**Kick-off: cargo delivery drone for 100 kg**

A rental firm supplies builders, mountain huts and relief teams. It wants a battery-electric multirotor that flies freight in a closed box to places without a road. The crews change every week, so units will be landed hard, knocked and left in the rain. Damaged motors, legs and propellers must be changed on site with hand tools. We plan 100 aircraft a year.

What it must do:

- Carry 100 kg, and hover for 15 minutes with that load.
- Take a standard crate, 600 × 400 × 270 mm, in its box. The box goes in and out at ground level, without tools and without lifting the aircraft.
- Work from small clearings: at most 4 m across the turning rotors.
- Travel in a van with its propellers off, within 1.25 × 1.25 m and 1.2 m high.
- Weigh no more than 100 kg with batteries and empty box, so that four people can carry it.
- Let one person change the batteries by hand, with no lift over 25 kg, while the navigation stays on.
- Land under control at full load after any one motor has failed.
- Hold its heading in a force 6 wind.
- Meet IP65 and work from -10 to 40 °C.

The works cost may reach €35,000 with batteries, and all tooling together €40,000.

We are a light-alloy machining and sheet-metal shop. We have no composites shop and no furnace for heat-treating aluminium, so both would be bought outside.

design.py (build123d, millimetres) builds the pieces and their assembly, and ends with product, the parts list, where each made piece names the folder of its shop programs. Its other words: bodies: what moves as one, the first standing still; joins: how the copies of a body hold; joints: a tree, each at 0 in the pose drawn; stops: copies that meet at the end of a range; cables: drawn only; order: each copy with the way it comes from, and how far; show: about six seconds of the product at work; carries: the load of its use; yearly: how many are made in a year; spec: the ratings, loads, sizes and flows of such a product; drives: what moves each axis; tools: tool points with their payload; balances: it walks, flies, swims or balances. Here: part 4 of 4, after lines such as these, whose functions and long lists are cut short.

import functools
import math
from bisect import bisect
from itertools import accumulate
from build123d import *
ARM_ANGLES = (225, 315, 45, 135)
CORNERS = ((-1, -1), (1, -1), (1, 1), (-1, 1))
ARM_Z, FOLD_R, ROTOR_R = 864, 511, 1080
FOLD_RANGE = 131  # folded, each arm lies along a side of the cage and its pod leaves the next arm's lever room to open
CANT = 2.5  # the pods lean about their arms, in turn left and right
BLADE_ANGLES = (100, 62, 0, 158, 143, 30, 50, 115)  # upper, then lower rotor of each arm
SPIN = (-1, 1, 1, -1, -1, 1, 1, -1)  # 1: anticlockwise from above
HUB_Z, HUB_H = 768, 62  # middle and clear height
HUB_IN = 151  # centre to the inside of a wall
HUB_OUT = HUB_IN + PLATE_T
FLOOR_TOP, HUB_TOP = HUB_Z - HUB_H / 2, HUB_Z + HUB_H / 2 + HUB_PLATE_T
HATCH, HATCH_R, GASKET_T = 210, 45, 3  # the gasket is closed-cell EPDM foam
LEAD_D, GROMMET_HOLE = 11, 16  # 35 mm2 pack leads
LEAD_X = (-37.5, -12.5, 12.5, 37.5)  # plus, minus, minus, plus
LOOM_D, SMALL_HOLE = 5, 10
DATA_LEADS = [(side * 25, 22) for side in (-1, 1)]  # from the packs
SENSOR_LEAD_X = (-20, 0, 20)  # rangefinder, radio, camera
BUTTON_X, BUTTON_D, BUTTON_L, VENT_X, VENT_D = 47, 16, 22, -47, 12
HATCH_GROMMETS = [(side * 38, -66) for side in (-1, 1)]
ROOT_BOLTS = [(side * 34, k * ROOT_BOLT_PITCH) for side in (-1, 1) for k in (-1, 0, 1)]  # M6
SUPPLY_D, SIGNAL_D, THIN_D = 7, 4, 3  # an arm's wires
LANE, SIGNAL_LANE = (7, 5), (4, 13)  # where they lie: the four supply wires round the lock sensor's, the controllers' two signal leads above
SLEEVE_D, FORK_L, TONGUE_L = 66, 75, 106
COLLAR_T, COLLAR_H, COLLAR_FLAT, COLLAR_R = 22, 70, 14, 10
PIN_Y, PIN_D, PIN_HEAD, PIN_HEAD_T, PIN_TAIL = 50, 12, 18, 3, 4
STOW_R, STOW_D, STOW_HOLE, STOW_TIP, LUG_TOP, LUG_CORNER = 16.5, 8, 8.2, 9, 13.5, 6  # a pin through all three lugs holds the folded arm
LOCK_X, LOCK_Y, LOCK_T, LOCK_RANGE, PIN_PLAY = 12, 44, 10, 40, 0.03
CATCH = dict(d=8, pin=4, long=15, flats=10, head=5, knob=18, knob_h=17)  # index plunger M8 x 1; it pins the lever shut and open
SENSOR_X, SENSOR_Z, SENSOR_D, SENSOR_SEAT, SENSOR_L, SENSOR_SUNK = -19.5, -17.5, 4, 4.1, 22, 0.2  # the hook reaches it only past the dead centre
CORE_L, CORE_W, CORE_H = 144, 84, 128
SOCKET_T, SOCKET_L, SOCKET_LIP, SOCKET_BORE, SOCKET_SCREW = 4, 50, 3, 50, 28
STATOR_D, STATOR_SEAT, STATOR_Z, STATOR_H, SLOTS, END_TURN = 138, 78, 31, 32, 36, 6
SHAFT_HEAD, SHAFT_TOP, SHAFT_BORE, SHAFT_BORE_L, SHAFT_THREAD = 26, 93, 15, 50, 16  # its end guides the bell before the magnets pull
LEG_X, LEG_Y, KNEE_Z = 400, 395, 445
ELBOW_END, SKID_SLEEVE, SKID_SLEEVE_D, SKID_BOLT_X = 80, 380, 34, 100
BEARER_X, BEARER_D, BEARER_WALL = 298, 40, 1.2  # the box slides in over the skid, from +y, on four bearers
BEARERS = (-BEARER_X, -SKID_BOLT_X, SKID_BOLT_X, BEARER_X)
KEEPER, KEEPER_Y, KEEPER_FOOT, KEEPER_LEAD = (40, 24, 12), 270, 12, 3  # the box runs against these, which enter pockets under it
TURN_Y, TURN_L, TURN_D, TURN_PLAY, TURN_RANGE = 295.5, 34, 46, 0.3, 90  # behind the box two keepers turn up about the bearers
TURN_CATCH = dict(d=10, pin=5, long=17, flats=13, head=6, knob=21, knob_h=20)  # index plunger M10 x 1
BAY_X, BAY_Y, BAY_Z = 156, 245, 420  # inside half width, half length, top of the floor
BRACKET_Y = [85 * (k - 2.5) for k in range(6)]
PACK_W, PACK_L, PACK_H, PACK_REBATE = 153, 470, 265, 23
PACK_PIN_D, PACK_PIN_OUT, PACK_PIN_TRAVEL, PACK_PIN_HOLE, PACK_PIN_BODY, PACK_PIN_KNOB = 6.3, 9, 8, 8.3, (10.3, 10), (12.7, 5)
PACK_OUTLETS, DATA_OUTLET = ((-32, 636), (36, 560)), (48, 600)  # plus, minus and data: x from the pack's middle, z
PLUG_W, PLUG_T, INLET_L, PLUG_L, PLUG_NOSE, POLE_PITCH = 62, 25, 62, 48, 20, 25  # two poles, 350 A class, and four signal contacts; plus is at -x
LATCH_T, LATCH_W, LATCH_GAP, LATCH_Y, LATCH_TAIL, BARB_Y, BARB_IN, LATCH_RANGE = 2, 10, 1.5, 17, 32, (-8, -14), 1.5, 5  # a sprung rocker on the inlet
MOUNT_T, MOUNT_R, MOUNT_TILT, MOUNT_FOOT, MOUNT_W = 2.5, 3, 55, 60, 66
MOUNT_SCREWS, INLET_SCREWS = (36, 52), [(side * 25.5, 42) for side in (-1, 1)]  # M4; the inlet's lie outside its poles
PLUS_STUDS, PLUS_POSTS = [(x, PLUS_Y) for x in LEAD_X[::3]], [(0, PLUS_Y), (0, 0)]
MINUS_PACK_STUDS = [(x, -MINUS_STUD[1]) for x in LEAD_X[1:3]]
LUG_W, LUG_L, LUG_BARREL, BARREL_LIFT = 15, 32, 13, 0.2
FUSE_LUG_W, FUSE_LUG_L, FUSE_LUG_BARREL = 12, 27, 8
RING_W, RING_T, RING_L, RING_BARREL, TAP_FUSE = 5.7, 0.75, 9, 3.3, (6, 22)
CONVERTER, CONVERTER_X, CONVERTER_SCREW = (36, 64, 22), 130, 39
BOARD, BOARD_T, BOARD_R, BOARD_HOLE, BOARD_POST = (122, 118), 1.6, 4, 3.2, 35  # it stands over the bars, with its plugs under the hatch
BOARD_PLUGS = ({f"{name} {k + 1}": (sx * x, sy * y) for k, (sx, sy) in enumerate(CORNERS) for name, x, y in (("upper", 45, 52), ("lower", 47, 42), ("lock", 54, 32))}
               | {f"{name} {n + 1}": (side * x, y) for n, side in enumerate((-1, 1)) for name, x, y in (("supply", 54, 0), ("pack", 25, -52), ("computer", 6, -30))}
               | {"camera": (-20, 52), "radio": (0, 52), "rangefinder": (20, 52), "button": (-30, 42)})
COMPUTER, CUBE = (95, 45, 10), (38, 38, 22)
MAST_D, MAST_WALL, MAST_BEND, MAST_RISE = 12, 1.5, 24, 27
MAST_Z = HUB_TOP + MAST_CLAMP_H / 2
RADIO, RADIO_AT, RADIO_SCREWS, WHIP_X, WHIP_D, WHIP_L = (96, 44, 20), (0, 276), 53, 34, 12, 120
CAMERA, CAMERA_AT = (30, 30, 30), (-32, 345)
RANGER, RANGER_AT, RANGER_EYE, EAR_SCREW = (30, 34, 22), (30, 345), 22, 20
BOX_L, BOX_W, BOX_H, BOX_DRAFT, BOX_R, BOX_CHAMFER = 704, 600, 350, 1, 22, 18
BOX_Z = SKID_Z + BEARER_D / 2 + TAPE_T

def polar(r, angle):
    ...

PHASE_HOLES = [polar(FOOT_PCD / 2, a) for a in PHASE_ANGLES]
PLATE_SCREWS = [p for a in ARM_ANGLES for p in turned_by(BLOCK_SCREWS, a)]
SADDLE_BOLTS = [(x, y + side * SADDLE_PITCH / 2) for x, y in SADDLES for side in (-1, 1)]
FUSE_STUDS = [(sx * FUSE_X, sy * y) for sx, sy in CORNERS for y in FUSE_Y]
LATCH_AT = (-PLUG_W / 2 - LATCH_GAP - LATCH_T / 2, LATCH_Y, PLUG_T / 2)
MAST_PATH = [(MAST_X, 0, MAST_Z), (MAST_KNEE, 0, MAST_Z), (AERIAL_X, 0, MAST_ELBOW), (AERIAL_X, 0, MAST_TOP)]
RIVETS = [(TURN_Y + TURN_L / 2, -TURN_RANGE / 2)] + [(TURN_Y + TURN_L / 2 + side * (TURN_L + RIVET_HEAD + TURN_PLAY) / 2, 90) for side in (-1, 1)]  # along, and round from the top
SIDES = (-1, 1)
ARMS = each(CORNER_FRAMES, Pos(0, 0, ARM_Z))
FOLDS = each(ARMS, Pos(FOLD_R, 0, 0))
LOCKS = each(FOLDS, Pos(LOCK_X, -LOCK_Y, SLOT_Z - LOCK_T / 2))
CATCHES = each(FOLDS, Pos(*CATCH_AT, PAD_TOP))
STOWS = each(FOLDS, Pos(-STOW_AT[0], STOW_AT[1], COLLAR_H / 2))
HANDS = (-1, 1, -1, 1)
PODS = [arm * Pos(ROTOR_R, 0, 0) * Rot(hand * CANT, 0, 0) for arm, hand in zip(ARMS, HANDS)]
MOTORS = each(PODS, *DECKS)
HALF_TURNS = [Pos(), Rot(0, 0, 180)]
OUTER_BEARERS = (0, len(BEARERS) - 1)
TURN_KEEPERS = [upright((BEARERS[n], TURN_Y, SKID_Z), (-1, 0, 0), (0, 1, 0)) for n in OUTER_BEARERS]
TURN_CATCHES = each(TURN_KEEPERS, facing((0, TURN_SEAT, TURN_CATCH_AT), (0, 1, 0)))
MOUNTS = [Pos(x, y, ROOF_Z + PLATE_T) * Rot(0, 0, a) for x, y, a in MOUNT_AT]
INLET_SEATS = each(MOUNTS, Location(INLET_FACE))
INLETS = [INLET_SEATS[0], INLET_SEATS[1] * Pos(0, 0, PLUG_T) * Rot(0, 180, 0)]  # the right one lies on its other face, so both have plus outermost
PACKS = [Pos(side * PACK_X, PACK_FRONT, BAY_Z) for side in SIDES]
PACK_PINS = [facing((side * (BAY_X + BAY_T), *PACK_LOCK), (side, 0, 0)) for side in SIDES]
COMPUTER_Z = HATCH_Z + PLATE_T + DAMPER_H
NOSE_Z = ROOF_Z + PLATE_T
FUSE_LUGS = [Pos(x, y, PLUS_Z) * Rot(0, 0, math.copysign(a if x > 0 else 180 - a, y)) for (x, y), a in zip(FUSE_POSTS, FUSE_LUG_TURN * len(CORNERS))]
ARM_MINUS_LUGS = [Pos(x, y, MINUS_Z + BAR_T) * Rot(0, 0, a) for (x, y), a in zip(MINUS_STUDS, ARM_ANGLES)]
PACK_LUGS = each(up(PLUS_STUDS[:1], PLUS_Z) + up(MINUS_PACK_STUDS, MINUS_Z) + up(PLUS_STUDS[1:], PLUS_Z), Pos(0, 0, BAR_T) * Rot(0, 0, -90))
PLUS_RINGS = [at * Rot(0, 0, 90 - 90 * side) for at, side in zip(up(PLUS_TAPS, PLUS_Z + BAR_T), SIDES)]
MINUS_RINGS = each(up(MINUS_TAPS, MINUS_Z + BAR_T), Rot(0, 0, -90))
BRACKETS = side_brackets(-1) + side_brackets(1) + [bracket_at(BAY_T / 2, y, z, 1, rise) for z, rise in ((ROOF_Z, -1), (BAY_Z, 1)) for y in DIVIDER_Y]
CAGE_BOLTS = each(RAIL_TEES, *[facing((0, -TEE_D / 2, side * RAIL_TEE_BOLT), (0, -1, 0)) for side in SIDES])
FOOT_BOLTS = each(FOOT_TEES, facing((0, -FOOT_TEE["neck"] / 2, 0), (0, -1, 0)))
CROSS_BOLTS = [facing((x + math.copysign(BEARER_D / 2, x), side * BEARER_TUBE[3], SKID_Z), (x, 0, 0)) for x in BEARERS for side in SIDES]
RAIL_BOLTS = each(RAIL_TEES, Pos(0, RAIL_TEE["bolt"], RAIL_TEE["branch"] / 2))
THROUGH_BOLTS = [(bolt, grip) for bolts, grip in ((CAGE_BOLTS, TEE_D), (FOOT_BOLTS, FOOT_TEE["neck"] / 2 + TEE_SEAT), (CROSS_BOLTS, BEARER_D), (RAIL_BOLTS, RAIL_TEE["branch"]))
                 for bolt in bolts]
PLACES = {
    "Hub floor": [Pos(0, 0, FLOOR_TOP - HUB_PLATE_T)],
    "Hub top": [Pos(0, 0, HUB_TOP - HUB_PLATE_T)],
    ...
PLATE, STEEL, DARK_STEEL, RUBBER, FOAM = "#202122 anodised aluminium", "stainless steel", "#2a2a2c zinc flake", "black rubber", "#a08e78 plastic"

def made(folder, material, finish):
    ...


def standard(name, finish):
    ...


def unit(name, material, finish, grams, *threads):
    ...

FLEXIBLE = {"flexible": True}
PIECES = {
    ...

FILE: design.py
    "Cargo box": made("cargo_box", "foam", FOAM),
    "Box lid": made("box_lid", "foam", FOAM),
    "Box handle": unit("chest handle 130 x 50 with bail", "stainless steel 304", STEEL, 170),
    "Handle sleeve": made("handle_sleeve", "aluminium 6061-T6", "aluminium"),
    "Backing plate": made("backing_plate", "aluminium 7075-T6", "aluminium"),
    "Handle screw, thread lock": standard("ISO7380 M5x30", STEEL),
    "Lashing strap": unit("hook-and-loop cinch strap 50 wide", "fabric", "black fabric", 15) | FLEXIBLE,
}


def copies(name, numbers=None):
    """The names of a piece's copies, counted from 0: all of them, or those given."""
    name = next(whole for whole in PLACES if whole.split(",")[0] == name)
    return [f"{name}-{n + 1}" for n in (range(len(PLACES[name])) if numbers is None else numbers)]


def one(name, n=0):
    return copies(name, [n])[0]


def share(k, count):
    """The numbers of the k-th set of so many copies."""
    return range(k * count, (k + 1) * count)


def point(place, *at):
    return [round(v, 3) for v in (place * Pos(*at)).position]


def heading(place, *way):
    return [round(v, 5) for v in ((place * Pos(*way)).position - place.position).normalized()]


ARM_NUMBERS, MOTOR_NUMBERS = range(len(ARMS)), range(len(MOTORS))
ROTOR_NAMES = [f"rotor {k + 1} {deck}" for k in ARM_NUMBERS for deck in ("upper", "lower")]
TUBES = [("Arm tube right" if hand > 0 else "Arm tube left", k // 2) for k, hand in enumerate(HANDS)]
PROPELLERS = [("Propeller CCW" if spin > 0 else "Propeller CW", SPIN[:m].count(spin)) for m, spin in enumerate(SPIN)]
ON_AN_ARM = {"Hinge tongue": 1, "Hinge bush": 2, "Harness guide": 1, "Lock pivot": 1, "Pivot screw": 1, "Lock catch": 1, "Tube screw": 4, "Pod socket": 1, "Pod core": 1,
             "Socket screw": 4, "Pod cover": 1, "Cover screw": 4, "Speed controller": 2, "Position lamp": 2, "Controller screw": 8, "Motor base": 2, "Motor guard": 2,
             "Motor stator": 2, "Motor foot screw": 8, "Bearing outer ring": 4, "Phase lead bush": 6}
ON_A_ROTOR = {"Bearing inner ring": 2, "Bearing spacer": 1, "Motor shaft": 1, "Shaft key": 1, "Rotor bell": 1, "Motor magnet ring": 1, "Rotor washer": 1, "Rotor screw": 1,
              "Propeller plate": 1, "Propeller screw": 4}

BODIES = {"frame": [one("Hub floor")]}
for k in ARM_NUMBERS:
    BODIES[f"arm {k + 1}"] = [c for name, count in ON_AN_ARM.items() for c in copies(name, share(k, count))] + [one(*TUBES[k])]
    BODIES |= {f"lock lever {k + 1}": [one("Lock lever", k)], f"catch pin {k + 1}": [one("Lock catch pin", k)], f"stow pin {k + 1}": [one("Stow pin", k)]}
for m in MOTOR_NUMBERS:
    BODIES[ROTOR_NAMES[m]] = [c for name, count in ON_A_ROTOR.items() for c in copies(name, share(m, count))] + [one(*PROPELLERS[m])]
for n in range(2):
    BODIES |= {f"pack {n + 1}": [one("Battery pack", n)], f"pack pin {n + 1}": [one("Pack lock pin", n)], f"plug {n + 1}": [one("Pack plug", n)],
               f"latch {n + 1}": [one("Inlet latch", n)], f"keeper {n + 1}": [one("Turn keeper", n), one("Keeper catch", n)], f"keeper pin {n + 1}": [one("Keeper catch pin", n)]}


def pairs(first, second, how, each_has=1):
    """Joins of every copy of first to its copy of second."""
    return [[c, one(second, n // each_has), how] for n, c in enumerate(copies(first))]


# The lid does more than rest: its skirt is a light friction fit in the box
JOINS = (pairs("Motor stator", "Motor base", "glue") + pairs("Motor guard", "Motor base", "glue") + pairs("Motor magnet ring", "Rotor bell", "glue")
         + pairs("Bearing outer ring", "Motor base", "glue", 2) + pairs("Bearing inner ring", "Motor shaft", "press", 2)
         + pairs("Hinge fork", "Arm root", "glue") + pairs("Lock sensor", "Hinge fork", "glue")
         + [[one("Pin clip", 2 * k + n), one(pin, k), "snap"] for k in ARM_NUMBERS for n, pin in enumerate(("Hinge pin", "Lock stud"))]
         + pairs("Phase lead bush", "Motor base", "glue", 3) + pairs("Mount nut", "Inlet mount", "press", 4)
         + pairs("Hinge bush", "Hinge tongue", "press", 2) + pairs("Stud bush", "Hinge fork", "press", 2)
         + pairs("Harness bung", "Hinge fork", "glue") + [[c, one("Leg hoop", n // 2 % 2), "glue"] for n, c in enumerate(copies("Leg saddle"))]
         + pairs("Slide tape", "Bearer", "glue") + [[c, bearer, "glue"] for c, bearer in zip(copies("Box keeper"), copies("Bearer", OUTER_BEARERS))]
         + [[c, one("Bearer", OUTER_BEARERS[n // len(RIVETS)]), "stake"] for n, c in enumerate(copies("Keeper rivet"))]
         + [[c, bar, "press"] for c, bar in zip(copies("Bar nut"), copies("Plus bar") * len(FUSE_STUDS + PLUS_STUDS) + copies("Minus bar") * len(MINUS_PACK_STUDS))]
         + [[one(*TUBES[k]), one(end, k), "glue"] for k in ARM_NUMBERS for end in ("Hinge tongue", "Pod socket")]
         + pairs("Satellite aerial", "Aerial mast", "glue") + pairs("Foot pad", "Foot tee", "glue") + pairs("Mast clamp", "Aerial mast", "clamp")
         + pairs("Lead grommet", "Hub lead wall", "snap", len(LEAD_X))
         + [[c, wall, "snap"] for c, wall in zip(copies("Sensor grommet"), copies("Hub sensor wall") * len(SENSOR_LEAD_X) + copies("Hub lead wall") * len(DATA_LEADS)
                                                 + copies("Hatch") * len(HATCH_GROMMETS))]
         + pairs("Clinch nut", "Bay roof", "press", len(SADDLE_BOLTS)) + pairs("Pack lock", "Bay side", "press")
         + [[one("Lashing strap", n), c, "tie"] for n in range(2) for c in (one("Side rail", 1 - n), one("Box handle", 1 - n))]
         + [[one("Cargo box"), c, "rests"] for c in copies("Slide tape")] + [[one("Box lid"), one("Cargo box"), "rests"]])


def parked(k, angle=0):
    """The turns that lay an arm's propellers along it, or at an angle to it."""
    return {ROTOR_NAMES[m]: (-1) ** m * ((ARM_ANGLES[m // 2] + angle - BLADE_ANGLES[m] + 90) % 180 - 90) for m in share(k % 4, 2)}


PLUG_TRAVEL, STOW_LIFT = PLUG_NOSE + 5, COLLAR_H + STOW_TIP + 2
CLEAR_BLADES = (72, -64, 90)  # the propellers of an arm that folds alone, and of the next two, from their arms
JOINTS, STOPS = [], []


def plunger_joint(name, on, moves, place, travel):
    return {"name": name, "type": "slide", "on": on, "moves": moves, "at": point(place, 0, 0, 0), "axis": heading(place, 0, 0, 1), "range": [0, travel]}


# The propellers stay on. An arm folds alone, with the blades turned clear, or all four together, with the blades along the arms.
# The catch pins the lever shut and open. The stow pin lives in the fork, is drawn for the fold and goes back through the folded tongue
for k in ARM_NUMBERS:
    arm, fold, lock, catch, stow = [f"{name} {k + 1}" for name in ("arm", "fold", "lock", "catch", "stow")]
    JOINTS += [{"name": fold, "type": "hinge", "on": "frame", "moves": arm, "at": point(FOLDS[k], 0, PIN_Y, 0), "axis": [0, 0, 1], "range": [0, FOLD_RANGE],
                "after": {catch: CATCH["pin"], lock: LOCK_RANGE, stow: STOW_LIFT} | {name: turn for n, a in enumerate(CLEAR_BLADES) for name, turn in parked(k + n, a).items()},
                "holds_by": [one("Lock lever", k), one("Lock stud", k)]},
               {"name": lock, "type": "hinge", "on": arm, "moves": f"lock lever {k + 1}", "at": point(LOCKS[k], 0, 0, 0), "axis": [0, 0, 1], "range": [0, LOCK_RANGE],
                "after": {catch: CATCH["pin"]}, "holds_by": [one("Lock catch pin", k), one("Lock lever", k)]},
               plunger_joint(catch, arm, f"catch pin {k + 1}", CATCHES[k], CATCH["pin"]),
               plunger_joint(stow, "frame", f"stow pin {k + 1}", STOWS[k], STOW_LIFT) | {"comes_out": True}]
    STOPS += [{"joint": fold, "at": at, "between": [one("Hinge tongue", k), one("Hinge fork", k)]} for at in (0, FOLD_RANGE)]
    STOPS += [{"joint": lock, "at": at, "between": [one("Lock lever", k), one(stop, k)]} for at, stop in ((0, "Lock stud"), (LOCK_RANGE, "Hinge tongue"))]
    STOPS += [{"joint": stow, "at": 0, "between": [one("Stow pin", k), one("Hinge fork", k)]}]
JOINTS += [{"name": name, "type": "hinge", "on": f"arm {m // 2 + 1}", "moves": name, "at": point(MOTORS[m], 0, 0, 0), "axis": heading(MOTORS[m], 0, 0, 1)}
           for m, name in enumerate(ROTOR_NAMES)]
# A plug hangs on its pack's leads and latches in its inlet; it is pulled before the pack slides out
for n in range(2):
    pack, pin, plug, latch = [f"{name} {n + 1}" for name in ("pack", "pack pin", "plug", "latch")]
    JOINTS += [plunger_joint(pin, "frame", pin, PACK_PINS[n], PACK_PIN_TRAVEL),
               {"name": latch, "type": "hinge", "on": "frame", "moves": latch, "at": point(INLETS[n], *LATCH_AT), "axis": heading(INLETS[n], 0, 0, -1), "range": [0, LATCH_RANGE]},
               {"name": plug, "type": "slide", "on": pack, "moves": plug, "at": point(INLETS[n], 0, 0, PLUG_T / 2), "axis": heading(INLETS[n], 0, -1, 0),
                "range": [0, PLUG_TRAVEL], "loose": True, "after": {latch: LATCH_RANGE}, "holds_by": [one("Inlet latch", n), one("Pack plug", n)]},
               {"name": pack, "type": "slide", "on": "frame", "moves": pack, "at": point(PACKS[n], 0, 0, 0), "axis": [0, -1, 0], "range": [0, PACK_L + 10], "comes_out": True,
                "after": {pin: PACK_PIN_TRAVEL}, "holds_by": [one("Pack lock pin", n), one("Battery pack", n)]}]
    STOPS += [{"joint": pack, "at": 0, "between": [one("Battery pack", n), one("Bay back")]}]
# With the straps off and both keepers turned down, the full box slides out toward +y on the tapes; it takes about 250 N
for n in range(2):
    keeper, pin = f"keeper {n + 1}", f"keeper pin {n + 1}"
    JOINTS += [{"name": keeper, "type": "hinge", "on": "frame", "moves": keeper, "at": point(TURN_KEEPERS[n], 0, 0, TURN_L / 2), "axis": [0, 1, 0], "range": [0, TURN_RANGE],
                "after": {pin: TURN_CATCH["pin"]}, "holds_by": [one("Keeper catch pin", n), one("Bearer", OUTER_BEARERS[n])]},
               plunger_joint(pin, keeper, pin, TURN_CATCHES[n], TURN_CATCH["pin"])]
    STOPS += [{"joint": keeper, "at": at, "between": [one("Turn keeper", n), one("Keeper rivet", n * len(RIVETS))]} for at in (0, TURN_RANGE)]

# The torque goes from the magnet ring through the bell to the propeller's four screws; shaft and screw only hold the bell in its bearings,
# and the key keeps the shaft from turning in the bell.
ROTOR_SPEED = 2450 * 6  # degrees a second
DRIVES = [{"joint": name, "by": [one("Motor stator", m), one("Motor magnet ring", m)], "rated": 19, "peak": 32, "speed": ROTOR_SPEED, "brake": False}
          for m, name in enumerate(ROTOR_NAMES)]


# ---------------------------------------------------------------- order of assembly

def put(name, numbers=None, travel=30, way=(0, 0, 1)):
    """Steps that bring copies in along a way of their own; those that come from one side go together."""
    steps = {}
    for c in copies(name, numbers):
        whole, n = c.rsplit("-", 1)
        steps.setdefault(tuple(heading(PLACES[whole][int(n) - 1], *way)), []).append(c)
    return [{"put": group, "from": list(side), "travel": travel} for side, group in steps.items()]


def first(name, n=0):
    return [{"put": [one(name, n)]}]


def together(names, n, travel, way=(0, 0, 1)):
    """The parts of one bought unit."""
    return [put(names[0], [n], travel, way)[0] | {"put": [one(name, n) for name in names]}]


def group(name, steps, side, travel):
    """What is built aside and then brought in."""
    return [{"group": name, "steps": steps}, {"put": ["@" + name], "from": list(side), "travel": travel}]


UP, DOWN, ALONG, AGAINST = (0, 0, 1), (0, 0, -1), (1, 0, 0), (-1, 0, 0)
BEARING = ("Bearing outer ring", "Bearing inner ring")
WALL_GROMMETS = len(SENSOR_LEAD_X) + len(DATA_LEADS)


def bay_wall(name, n, brackets):
    return first(name, n) + put("Bay bracket", brackets, way=ALONG) + put("Bracket screw", brackets)


def bay_steps():
    sides = [bay_wall("Bay side", n, share(n, 2 * len(BRACKET_Y))) + together(("Pack lock", "Pack lock pin"), n, 15) for n in range(2)]
    mounts = [step for n in range(2) for step in group(f"inlet mount {n + 1}", first("Inlet mount", n) + put("Mount nut", share(n, 4), 4), UP, 30)]
    roof = first("Bay roof") + put("Clinch nut") + mounts + put("Mount screw") + put("Pack guide", way=DOWN) + put("Guide screw")
    return (first("Bay floor") + group("divider", bay_wall("Bay divider", 0, range(4 * len(BRACKET_Y), len(BRACKETS))), UP, 30) + group("left bay side", sides[0], UP, 30)
            + put("Bay back", travel=20, way=ALONG) + group("right bay side", sides[1], ALONG, 30) + put("Bay floor screw")
            + group("bay roof", roof, UP, 30) + put("Bay roof screw"))


def bolted(name, numbers, travel=12):
    """Cross bolts of the cage and their nuts."""
    before = {"Cage bolt": 0, "Bearer bolt": len(CAGE_BOLTS), "Rail bolt": len(THROUGH_BOLTS) - len(RAIL_BOLTS)}[name]
    return put(name, numbers, 55) + put("Cage nut", [before + n for n in numbers], travel)


def cage_side(n):
    steps = first("Skid sleeve", n)
    for corner in share(n, 2):
        out = (CORNERS[corner][0], 0, 0)
        foot = (first("Leg elbow", corner) + [{"put": [one("Foot tee", corner)], "from": [-out[0], 0, 0], "travel": BEARER_X - ELBOW_END + 30}]
                + bolted("Bearer bolt", [corner], 35))
        steps += group(f"foot {corner + 1}", foot, out, SKID_SLEEVE / 2 - ELBOW_END + 10) + put("Bearer spigot", [corner]) + put("Sleeve bolt", [corner], 50)
    return steps + put("Rail tee", share(n, 2), 50) + put("Leg hoop", [n], 50) + bolted("Cage bolt", share(n, 4))


def bearer_steps(b):
    steps = first("Bearer", b)
    if b in OUTER_BEARERS:
        n = OUTER_BEARERS.index(b)
        steps += (put("Turn keeper", [n], LEG_Y - TURN_Y) + put("Keeper rivet", share(n, len(RIVETS)), 10) + together(("Keeper catch", "Keeper catch pin"), n, 30)
                  + put("Box keeper", [n], way=(0, 1, 0)))
    return group(f"bearer {b + 1}", steps + put("Slide tape", [b], way=(0, 1, 0)), (0, 1, 0), 50)


def cage_steps():
    cross = [step for b in range(len(BEARERS)) for step in bearer_steps(b)] + put("Side rail", travel=50, way=ALONG)
    return (cage_side(0) + cross + group("far cage side", cage_side(1), (0, 1, 0), 50) + bolted("Bearer bolt", range(len(FOOT_BOLTS), len(FOOT_BOLTS + CROSS_BOLTS)))
            + bolted("Rail bolt", range(len(RAIL_BOLTS))) + put("Foot pad", way=DOWN) + put("Leg saddle", way=(0, -1, 0)))


def hub_steps():
    steps, plus_nuts = first("Hub floor"), len(FUSE_STUDS + PLUS_STUDS)
    for k in ARM_NUMBERS:
        fork = (first("Hinge fork", k) + put("Stud bush", [2 * k], 15, DOWN) + put("Stud bush", [2 * k + 1], 55) + put("Lock sensor", [k], 50, DOWN)
                + put("Harness bung", [k], 20) + put("Fold seal", [k], 10))
        corner = (first("Corner block", k) + put("Arm root", [k], 20, ALONG) + put("Root bolt", share(k, len(ROOT_BOLTS)), 35)
                  + group(f"fork {k + 1}", fork, heading(FOLDS[k], *ALONG), FORK_L) + put("Fork screw", share(k, 4)))
        steps += group(f"corner {k + 1}", corner, UP, 30)
    lead_wall = first("Hub lead wall") + put("Lead grommet", travel=10) + put("Sensor grommet", range(len(SENSOR_LEAD_X), WALL_GROMMETS), 10)
    sensor_wall = (first("Hub sensor wall") + put("Sensor grommet", range(len(SENSOR_LEAD_X)), 10) + put("Safety button") + put("Safety button nut") + put("Breather vent")
                   + put("Breather vent nut"))
    return (steps + put("Hub plate screw", range(len(PLATE_SCREWS))) + group("lead wall", lead_wall, (0, -1, 0), 30) + group("sensor wall", sensor_wall, (0, 1, 0), 30)
            + put("Hub side wall") + put("Hub wall screw") + put("Insulator post") + put("Tall insulator post") + put("Post nut")
            + group("plus bar", first("Plus bar") + put("Bar nut", range(plus_nuts), 10), UP, 30)
            + group("minus bar", first("Minus bar") + put("Bar nut", range(plus_nuts, plus_nuts + len(MINUS_PACK_STUDS)), 10), UP, 30)
            + put("Arm lug") + put("Fuse lug") + put("Pack lug") + put("Arm fuse") + put("Bar screw") + put("Terminal screw") + put("Converter") + put("Converter screw")
            + put("Converter fuse") + put("Ring terminal") + put("Ring screw") + put("Board standoff") + put("Signal board") + put("Board screw"))


def top_steps():
    hatch = (first("Hatch") + put("Sensor grommet", range(WALL_GROMMETS, len(PLACES["Sensor grommet"])), 10) + put("Damper")
             + together(("Computer carrier", "Flight computer"), 0, 30) + put("Computer screw"))
    steps = put("Hub top") + put("Hub plate screw", share(1, len(PLATE_SCREWS))) + put("Hatch gasket") + put("Hatch stop") + group("hatch", hatch, UP, 30) + put("Hatch screw")
    for n in range(2):
        steps += group(f"mast {n + 1}", first("Aerial mast", n) + put("Satellite aerial", [n]) + put("Mast clamp", [n], 35, DOWN), UP, 30)
    return steps + put("Mast screw")


def motor_steps(m):
    stand = (first("Motor base", m) + together(BEARING, 2 * m, 25, DOWN) + put("Bearing spacer", [m], 50) + together(BEARING, 2 * m + 1, 20)
             + put("Motor shaft", [m], SHAFT_TOP + 10, DOWN) + put("Shaft key", [m], 10) + put("Motor guard", [m], 50) + put("Motor stator", [m], 50))
    bell = first("Rotor bell", m) + put("Motor magnet ring", [m], 15, DOWN)
    out = heading(MOTORS[m], *UP)
    return (group(f"stator {m + 1}", stand, out, 15) + put("Motor foot screw", share(m, 4), 75) + put("Phase lead bush", share(m, 3), 70)
            + group(f"bell {m + 1}", bell, out, 70) + put("Rotor washer", [m]) + put("Rotor screw", [m]))


def arm_steps(k):
    out = heading(FOLDS[k], *ALONG)
    pod = first("Pod core", k) + motor_steps(2 * k) + motor_steps(2 * k + 1)
    arm = (first("Hinge tongue", k) + put("Hinge bush", share(k, 2), 15) + put("Harness guide", [k], TONGUE_L) + put(TUBES[k][0], [TUBES[k][1]], TONGUE_L, ALONG)
           + put("Pod socket", [k], SOCKET_L + 10) + put("Tube screw", share(k, 4)) + group(f"pod {k + 1}", pod, out, SOCKET_L + 10) + put("Socket screw", share(k, 4), 20)
           + [step for m in share(k, 2) for step in together(("Speed controller", "Position lamp"), m, 20)] + put("Controller screw", share(k, 8))
           + put("Pod cover", [k]) + put("Cover screw", share(k, 4)))
    return (group(f"outer arm {k + 1}", arm, out, 40) + put("Hinge pin", [k], COLLAR_H + 10) + put("Lock lever", [k], 50, (0, -1, 0)) + put("Lock pivot", [k], 35, DOWN)
            + put("Pivot screw", [k], 45) + put("Lock stud", [k], COLLAR_H + 10) + put("Pin clip", share(k, 2), 20, AGAINST)
            + together(("Lock catch", "Lock catch pin"), k, 30) + put("Stow pin", [k], STOW_LIFT + 5))


def pack_steps(n):
    """The pack slides in with its lock pin drawn; the plug lifts the latch."""
    pin_out, latch_up = [SIDES[n] * PACK_PIN_TRAVEL, 0, 0], [2 * v for v in heading(INLETS[n], *AGAINST)]
    return ([{"put": [one("Pack inlet", n), one("Inlet latch", n)], "from": heading(INLET_SEATS[n], *UP), "travel": 30}] + put("Inlet screw", share(n, len(INLET_SCREWS)), 35)
            + [put("Battery pack", [n], PACK_L + 20, (0, -1, 0))[0] | {"aside": {one("Pack lock pin", n): pin_out}},
               put("Pack plug", [n], way=(0, -1, 0))[0] | {"aside": {one("Inlet latch", n): latch_up}}])


BOX_LIFT = KEEPER[2] + 2  # the empty box is lifted in over the fixed keepers
BOX_STEPS = first("Cargo box") + put("Handle sleeve", travel=40) + put("Box handle") + put("Backing plate", way=DOWN) + put("Handle screw", travel=50) + put("Box lid", travel=60)
# The harnesses are drawn through bungs, roots and tubes before the lugs are crimped and the controllers go on, which the order leaves out
ORDER = (cage_steps() + [{"group": "bay", "steps": bay_steps()}, {"put": ["@bay"], "path": [[0, 0, -3], [0, -2 * LEG_Y, 0]]}]
         + group("hub", hub_steps(), UP, 30) + put("Saddle bolt", travel=60) + put("Radio", travel=WHIP_L + 10) + put("Camera") + put("Rangefinder") + put("Sensor screw")
         + top_steps() + [step for k in ARM_NUMBERS for step in arm_steps(k)]
         + [{"put": [one(*PROPELLERS[m])], "from": heading(MOTORS[m], *UP), "travel": 30} for m in MOTOR_NUMBERS] + put("Propeller plate") + put("Propeller screw", travel=40)
         + pack_steps(0) + pack_steps(1)
         + [{"group": "freight box", "steps": BOX_STEPS}, {"put": ["@freight box"], "path": [[0, 0, BOX_LIFT], [0, -2 * LEG_Y, 0]]}]
         + [{"put": [c], "in_place": "tied"} for c in copies("Lashing strap")])


# The leads end in keyed plugs behind the controllers and on the modules, which aren't drawn

RED, SHEATH = "#b01818 rubber", "black rubber"
PHASE_D, TAP_D = 4.5, 2
BEND = 3.15  # radius, in diameters
ROOT_WAY = ((162, HUB_Z - ARM_Z), (228, HUB_Z - ARM_Z), (420, 0))  # the corners of the way through a root
FOLD_SPAN = 45  # the free length on each side of a fold
# The harness lies in the tube as a loose coil, which gives the fold its slack and springs back. From bung to guide it is in a braided sleeve, which isn't drawn
COIL, COIL_TURNS, COIL_SPREAD = (FOLD_R + 70, ROTOR_R - 90), 3.25, 8.5
BOARD_FACE, LOOM_Z = FLOOR_TOP + BOARD_POST + BOARD_T, HUB_Z + DATA_LEADS[0][1]
SERVICE_LOOP = 32  # the computer's looms run out to this y and back, so the hatch can be lifted and laid aside


def run(body, d, *corners):
    """Points and headings along straight lengths that are joined by bends."""
    spots, radius = [Vector(*c) for c in corners], BEND * d
    ways = [(b - a).normalized() for a, b in zip(spots, spots[1:])]
    marks = [(spots[0], ways[0])]
    for corner, a, b in zip(spots[1:], ways, ways[1:]):
        half = math.radians(a.get_angle(b)) / 2
        if half > 0.005:
            marks += [(corner - a * radius * math.tan(half), a), (corner + b * radius * math.tan(half), b)]
            if half > 0.3:
                marks.insert(-1, (corner + (b - a).normalized() * radius * (1 / math.cos(half) - 1), (a + b).normalized()))
    marks += [(spots[-1], ways[-1])]
    return [[body, point(Pos(), *at), heading(Pos(), *way)] for n, (at, way) in enumerate(marks) if n == 0 or (at - marks[n - 1][0]).length > 0.3]


def within(place, *corners):
    return [point(place, *c) for c in corners]


def cable(d, finish, *runs):
    return {"d": d, "finish": finish, "through": [mark for marks in runs for mark in marks]}


def from_board(plug, z):
    """From a plug of the signal board straight up to a height."""
    return [(*BOARD_PLUGS[plug], BOARD_FACE), (*BOARD_PLUGS[plug], z)]


def through_root(k, y, z, end):
    return within(ARMS[k], *[(x, y, height + z) for x, height in ROOT_WAY], (end, y, z))


def coiled(k, y, z):
    """A wire's way from the fold through the tube; it arrives a quarter turn round."""
    def spot(t):
        ramp = 0.15
        turned = (min(t, ramp) ** 2 / ramp / 2 + max(t - ramp, 0) - max(t - 1 + ramp, 0) ** 2 / ramp / 2) / (1 - ramp)
        spread = COIL_SPREAD * math.sin(math.pi / 2 * min(t / ramp, (1 - t) / ramp, 1)) ** 2
        return Vector(COIL[0] + t * (COIL[1] - COIL[0]), *polar(math.hypot(y, z) + spread, math.degrees(math.atan2(z, y)) - turned * (360 * COIL_TURNS - HANDS[k] * CANT)))
    steps = 20
    marks = [(Vector(FOLD_R + FOLD_SPAN, y, z), ALONG)] + [(spot(n / steps), spot(n / steps + 1e-4) - spot(n / steps - 1e-4)) for n in range(steps + 1)]
    return [[f"arm {k + 1}", point(ARMS[k], *at), heading(ARMS[k], *way)] for at, way in marks]

def arm_harness(k):
    arm, hand, pod = f"arm {k + 1}", HANDS[k], PODS[k]
    wall, mouth, cables = CORE_W / 2, SOCKET_L - CORE_L / 2 - 10, []
    for m, deck, name in zip(share(k, 2), (1, -1), ("upper", "lower")):
        beside, above = polar(deck * SUPPLY_D / 2, 90 - hand * 25)
        plus = within(FUSE_LUGS[m], *[(FUSE_LUG_L + free, 0, FUSE_LUG_BARREL / 2 + BARREL_LIFT) for free in (0, 11)])
        minus = within(ARM_MINUS_LUGS[k], *[(LUG_L + free, beside, LUG_BARREL / 2 + BARREL_LIFT + above) for free in (0, 7)])
        for finish, start, side in ((RED, plus, hand), (SHEATH, minus, -hand)):
            y, z = side * LANE[0], deck * LANE[1]
            cables += [cable(SUPPLY_D, finish, run("frame", SUPPLY_D, *start, *through_root(k, y, z, FOLD_R - FOLD_SPAN)),
                             coiled(k, y, z), run(arm, SUPPLY_D, *within(pod, (mouth, z, -y), (18, z, -y), (18, deck * wall, -y))))]
        y, z = -hand * deck * SIGNAL_LANE[0], SIGNAL_LANE[1]
        end = [(-5, z, -y), (-5, wall, -y)] if deck > 0 else [(-8, z, -y), (8, z, 0), (42, z, 0), (42, -wall, 0)]
        cables += [cable(SIGNAL_D, SHEATH, run("frame", SIGNAL_D, *from_board(f"{name} {k + 1}", LOOM_Z - 2), *through_root(k, y, z, FOLD_R - FOLD_SPAN)),
                         coiled(k, y, z), run(arm, SIGNAL_D, *within(pod, (mouth, z, -y), *end)))]
    cables += [cable(THIN_D, SHEATH, run("frame", THIN_D, *from_board(f"lock {k + 1}", LOOM_Z - 6), *within(ARMS[k], (125, 0, HUB_Z + 4 - ARM_Z)), *through_root(k, 0, 0, 440),
                                         *within(FOLDS[k], (-48, 0, -14), (SENSOR_X, 5, SENSOR_Z)), point(PLACES["Lock sensor"][k], 0, 0, SENSOR_L)))]
    for m in share(k, 2):
        for x, y in PHASE_HOLES:
            level, lead_z = -CORE_H / 2 + 26 + 0.8 * y, STATOR_Z - END_TURN - 2.3
            cables += [cable(PHASE_D, SHEATH, run(arm, PHASE_D, *within(MOTORS[m], (STATOR_D / 2 - 18, y, lead_z), (x, y, lead_z), (x, y, level), (x, wall, level))))]
    return cables


def pack_leads(n):
    """A pack's loops to its plug, and the leads from the inlet to the bars and the signal board. Both plugs and both inlets are wired alike."""
    inlet, side, cables = INLETS[n], SIDES[n], []
    loops = ((((-55, -320, 552), (-122, -280, 552)), ((-14, -348, 462), (-60, -278, 462))), (((160, -300, 552), (55, -285, 552)), ((130, -355, 462), (95, -278, 462))))[n]
    for finish, pole, (x, z), loop, lug in zip((RED, SHEATH), (-1, 1), PACK_OUTLETS, loops, PACK_LUGS[::-side]):
        at = lambda y: point(inlet, pole * POLE_PITCH / 2, y, PLUG_T / 2)
        marks = run(f"pack {n + 1}", LEAD_D, *within(PACKS[n], (x, 0, z - BAY_Z), (x, -38, z - BAY_Z)), *loop[::-1], at(-PLUG_L - 24), at(-PLUG_L))
        marks[-1][0] = f"plug {n + 1}"
        rise = (HUB_Z + 1 - at(INLET_L)[2]) / math.sin(math.radians(MOUNT_TILT))
        crest, (lane, lug_y, lug_z) = Vector(*at(INLET_L + rise)), point(lug, LUG_L, 0, LUG_BARREL / 2 + BARREL_LIFT)
        cables += [cable(LEAD_D, finish, marks),
                   cable(LEAD_D, finish, run("frame", LEAD_D, at(INLET_L), crest, crest + Vector(*heading(MOUNTS[n], 0, 1, 0)) * (23, 27)[n],
                                             (lane, -HUB_OUT - (12, 24)[n], HUB_Z), (lane, 12 - HUB_IN, HUB_Z), (lane, lug_y - 8, lug_z), (lane, lug_y, lug_z)))]
    at, (x, z), lane = lambda y: point(inlet, 0, y, PLUG_T / 2), DATA_OUTLET, DATA_LEADS[n][0]
    marks = run(f"pack {n + 1}", LOOM_D, *within(PACKS[n], (x, 0, z - BAY_Z), (x, -25, z - BAY_Z)), at(-PLUG_L - 77), at(-PLUG_L))
    marks[-1][0] = f"plug {n + 1}"
    rise = (LOOM_Z - at(INLET_L)[2]) / math.sin(math.radians(MOUNT_TILT))
    return cables + [cable(LOOM_D, SHEATH, marks),
                     cable(LOOM_D, SHEATH, run("frame", LOOM_D, at(INLET_L), at(INLET_L + rise), (lane, -HUB_OUT - 18, LOOM_Z), *from_board(f"pack {n + 1}", LOOM_Z)[::-1]))]


def converter_leads(n):
    side, face, low, top = SIDES[n], CONVERTER_X - CONVERTER[0] / 2, FLOOR_TOP + 6, FLOOR_TOP + CONVERTER[2]
    plus, minus = [within(place, *[(x + free, 0, RING_BARREL / 2 + BARREL_LIFT) for free in (0, 8)])
                   for place, x in ((PLUS_RINGS[n], RING_L + TAP_FUSE[1]), (MINUS_RINGS[n], RING_L))]
    return [cable(TAP_D, RED, run("frame", TAP_D, *plus, (side * 66, plus[0][1], low), *[(side * x, 20, low) for x in (85, face)])),
            cable(TAP_D, SHEATH, run("frame", TAP_D, *minus, (side * face, *minus[1][1:]))),
            cable(SIGNAL_D, SHEATH, run("frame", SIGNAL_D, *from_board(f"supply {n + 1}", LOOM_Z - 2), *[(side * (face + 2.5), 0, z) for z in (LOOM_Z - 2, top)]))]


def avionics_leads():
    def nose_lead(plug, x, *rest):
        return cable(LOOM_D, SHEATH, run("frame", LOOM_D, *from_board(plug, LOOM_Z), (-x, 90, LOOM_Z), (-x, HUB_IN - 20, HUB_Z), (-x, HUB_OUT + 30, HUB_Z), *rest))
    radio_y, radio_z, carrier_z = RADIO_AT[1] - RADIO[1] / 2, NOSE_Z + RADIO[2] / 2, COMPUTER_Z + COMPUTER[2] / 2
    cables = [nose_lead(plug, x, (at[0], at[1] - 6, HUB_Z - 15), (at[0], at[1] - 6, NOSE_Z + size[2]))
              for plug, x, at, size in (("rangefinder", SENSOR_LEAD_X[0], RANGER_AT, RANGER), ("camera", SENSOR_LEAD_X[2], CAMERA_AT, CAMERA))]
    cables += [nose_lead("radio", SENSOR_LEAD_X[1], (0, radio_y - 20, radio_z), (0, radio_y, radio_z)),
               cable(THIN_D, SHEATH, run("frame", THIN_D, *from_board("button", LOOM_Z - 6), (-30, 85, LOOM_Z - 6), (-BUTTON_X, 115, HUB_Z), point(PLACES["Safety button"][0], 0, 0, -BUTTON_L)))]
    for n, (x, y) in enumerate(HATCH_GROMMETS):
        plug, level = f"computer {n + 1}", LOOM_Z - 0.5
        cables += [cable(LOOM_D, SHEATH, run("frame", LOOM_D, *from_board(plug, level), (BOARD_PLUGS[plug][0], SERVICE_LOOP, level), (x, SERVICE_LOOP, level), (x, y, level),
                                             (x, y, carrier_z + 13), (x, -COMPUTER[1] / 2, carrier_z)))]
    cables += [cable(THIN_D, SHEATH, run("frame", MAST_BEND / BEND, *within(turn, *MAST_PATH[:0:-1], (HATCH / 2 - 10, 0, MAST_Z), (70, 0, carrier_z), (COMPUTER[0] / 2, 0, carrier_z))))
               for turn in HALF_TURNS]
    return cables


CABLES = [c for k in ARM_NUMBERS for c in arm_harness(k)] + [c for n in range(2) for c in pack_leads(n) + converter_leads(n)] + avionics_leads()

PEAK_THRUST = 900  # N, both rotors of an arm
SHOW_TURNS = 5


def on_all(name, value):
    return {f"{name} {k + 1}": value for k in ARM_NUMBERS}


product = {
    "name": "Cargo delivery drone, coaxial octocopter for 100 kg",
    "yearly": 100,
    "balances": True,
    "pieces": PIECES,
    "bodies": BODIES,
    "joins": JOINS,
    "joints": JOINTS,
    "stops": STOPS,
    "drives": DRIVES,
    "tools": [{"on": one("Cargo box"), "at": [0, 0, BOX_Z + BOX_H / 2], "payload_kg": 100}],
    "carries": [{"on": copies("Bearer"), "newtons": 1000}],
    "order": ORDER,
    # Rails. Traction: two 18S packs side by side, 66.6 V, 425 A in the hover with full load and 1250 A at the peak, each through its own BMS switch, connector and 35 mm2 leads to the bars.
    #   Disarmed, the switches conduct outward only: one pack keeps the system on while the other is changed, and the fresh one joins the live bus through its pre-charge.
    #   Arming needs both packs within 1 V; the switches then conduct both ways, so braking current goes back into the cells.
    #   Each speed controller (120 A, 200 A peak) has its own 125 A fuse and 10 mm2 pair, and three 6 mm2 phase leads to its stator.
    #   It is set to draw 156 A at most, and more than 110 A for no longer than 5 s in any minute, so its fuse can't melt in a gust.
    #   12 V 3 A, twice: each converter, behind its 3 A fuse on the plus bar, feeds a channel of its own on the signal board. Channel 1 feeds the flight computer alone;
    #   radio, camera, rangefinder and lock sensors are on channel 2, each behind a resettable fuse.
    #   5 V 2 A, twice: each channel's regulator feeds one supply input of the flight computer and, through it, the satellite aerials.
    # Signals. Each controller has its own lead, with its own PWM line and CAN: bus A for the upper rotors and pack 1, bus B for the lower rotors and pack 2. Either line
    #   commands it; speed, and the packs' charge, current and temperature, come back over CAN. The four lock sensors are gated into one input, and the safety button is a
    #   second: without both the computer arms no controller. The stop button is on the pilot's remote control: the radio's stop line opens both packs' switches, past the computer.
    #   That line stops when it is high, and the board pulls it low, so a dead or unplugged radio stops nothing; a stopped pack stays off until it is switched on by hand.
    #   The signal inputs of controllers and packs are isolated, so no traction current returns over a signal ground.
    "cables": CABLES,
    "show": [{"move": on_all("catch", CATCH["pin"]) | on_all("stow", STOW_LIFT), "seconds": 0.3},
             {"move": on_all("lock", LOCK_RANGE) | {name: turn for k in ARM_NUMBERS for name, turn in parked(k).items()}, "seconds": 0.5},
             {"move": on_all("fold", FOLD_RANGE), "seconds": 1.2},
             {"move": on_all("stow", 0), "seconds": 0.3},
             {"move": on_all("stow", STOW_LIFT), "seconds": 0.3},
             {"move": on_all("fold", 0), "seconds": 1.2},
             {"move": on_all("lock", 0), "seconds": 0.3},
             {"move": on_all("catch", 0) | on_all("stow", 0), "seconds": 0.3},
             {"move": {name: (-1) ** m * SPIN[m] * 360 * SHOW_TURNS for m, name in enumerate(ROTOR_NAMES)}, "seconds": 3, "steady": True}],
    # The mass, with both packs and the empty box, is an estimate, and so is the power in the hover with full freight.
    "spec": {"grams": 80000, "volts": 66.6, "watts": 28200, "run_hours": 0.25, "ip": 65, "celsius": [-10, 40],
             "loads": [{"on": c, "newtons": PEAK_THRUST, "way": [0, 0, 1]} for c in copies("Pod core")]},
}
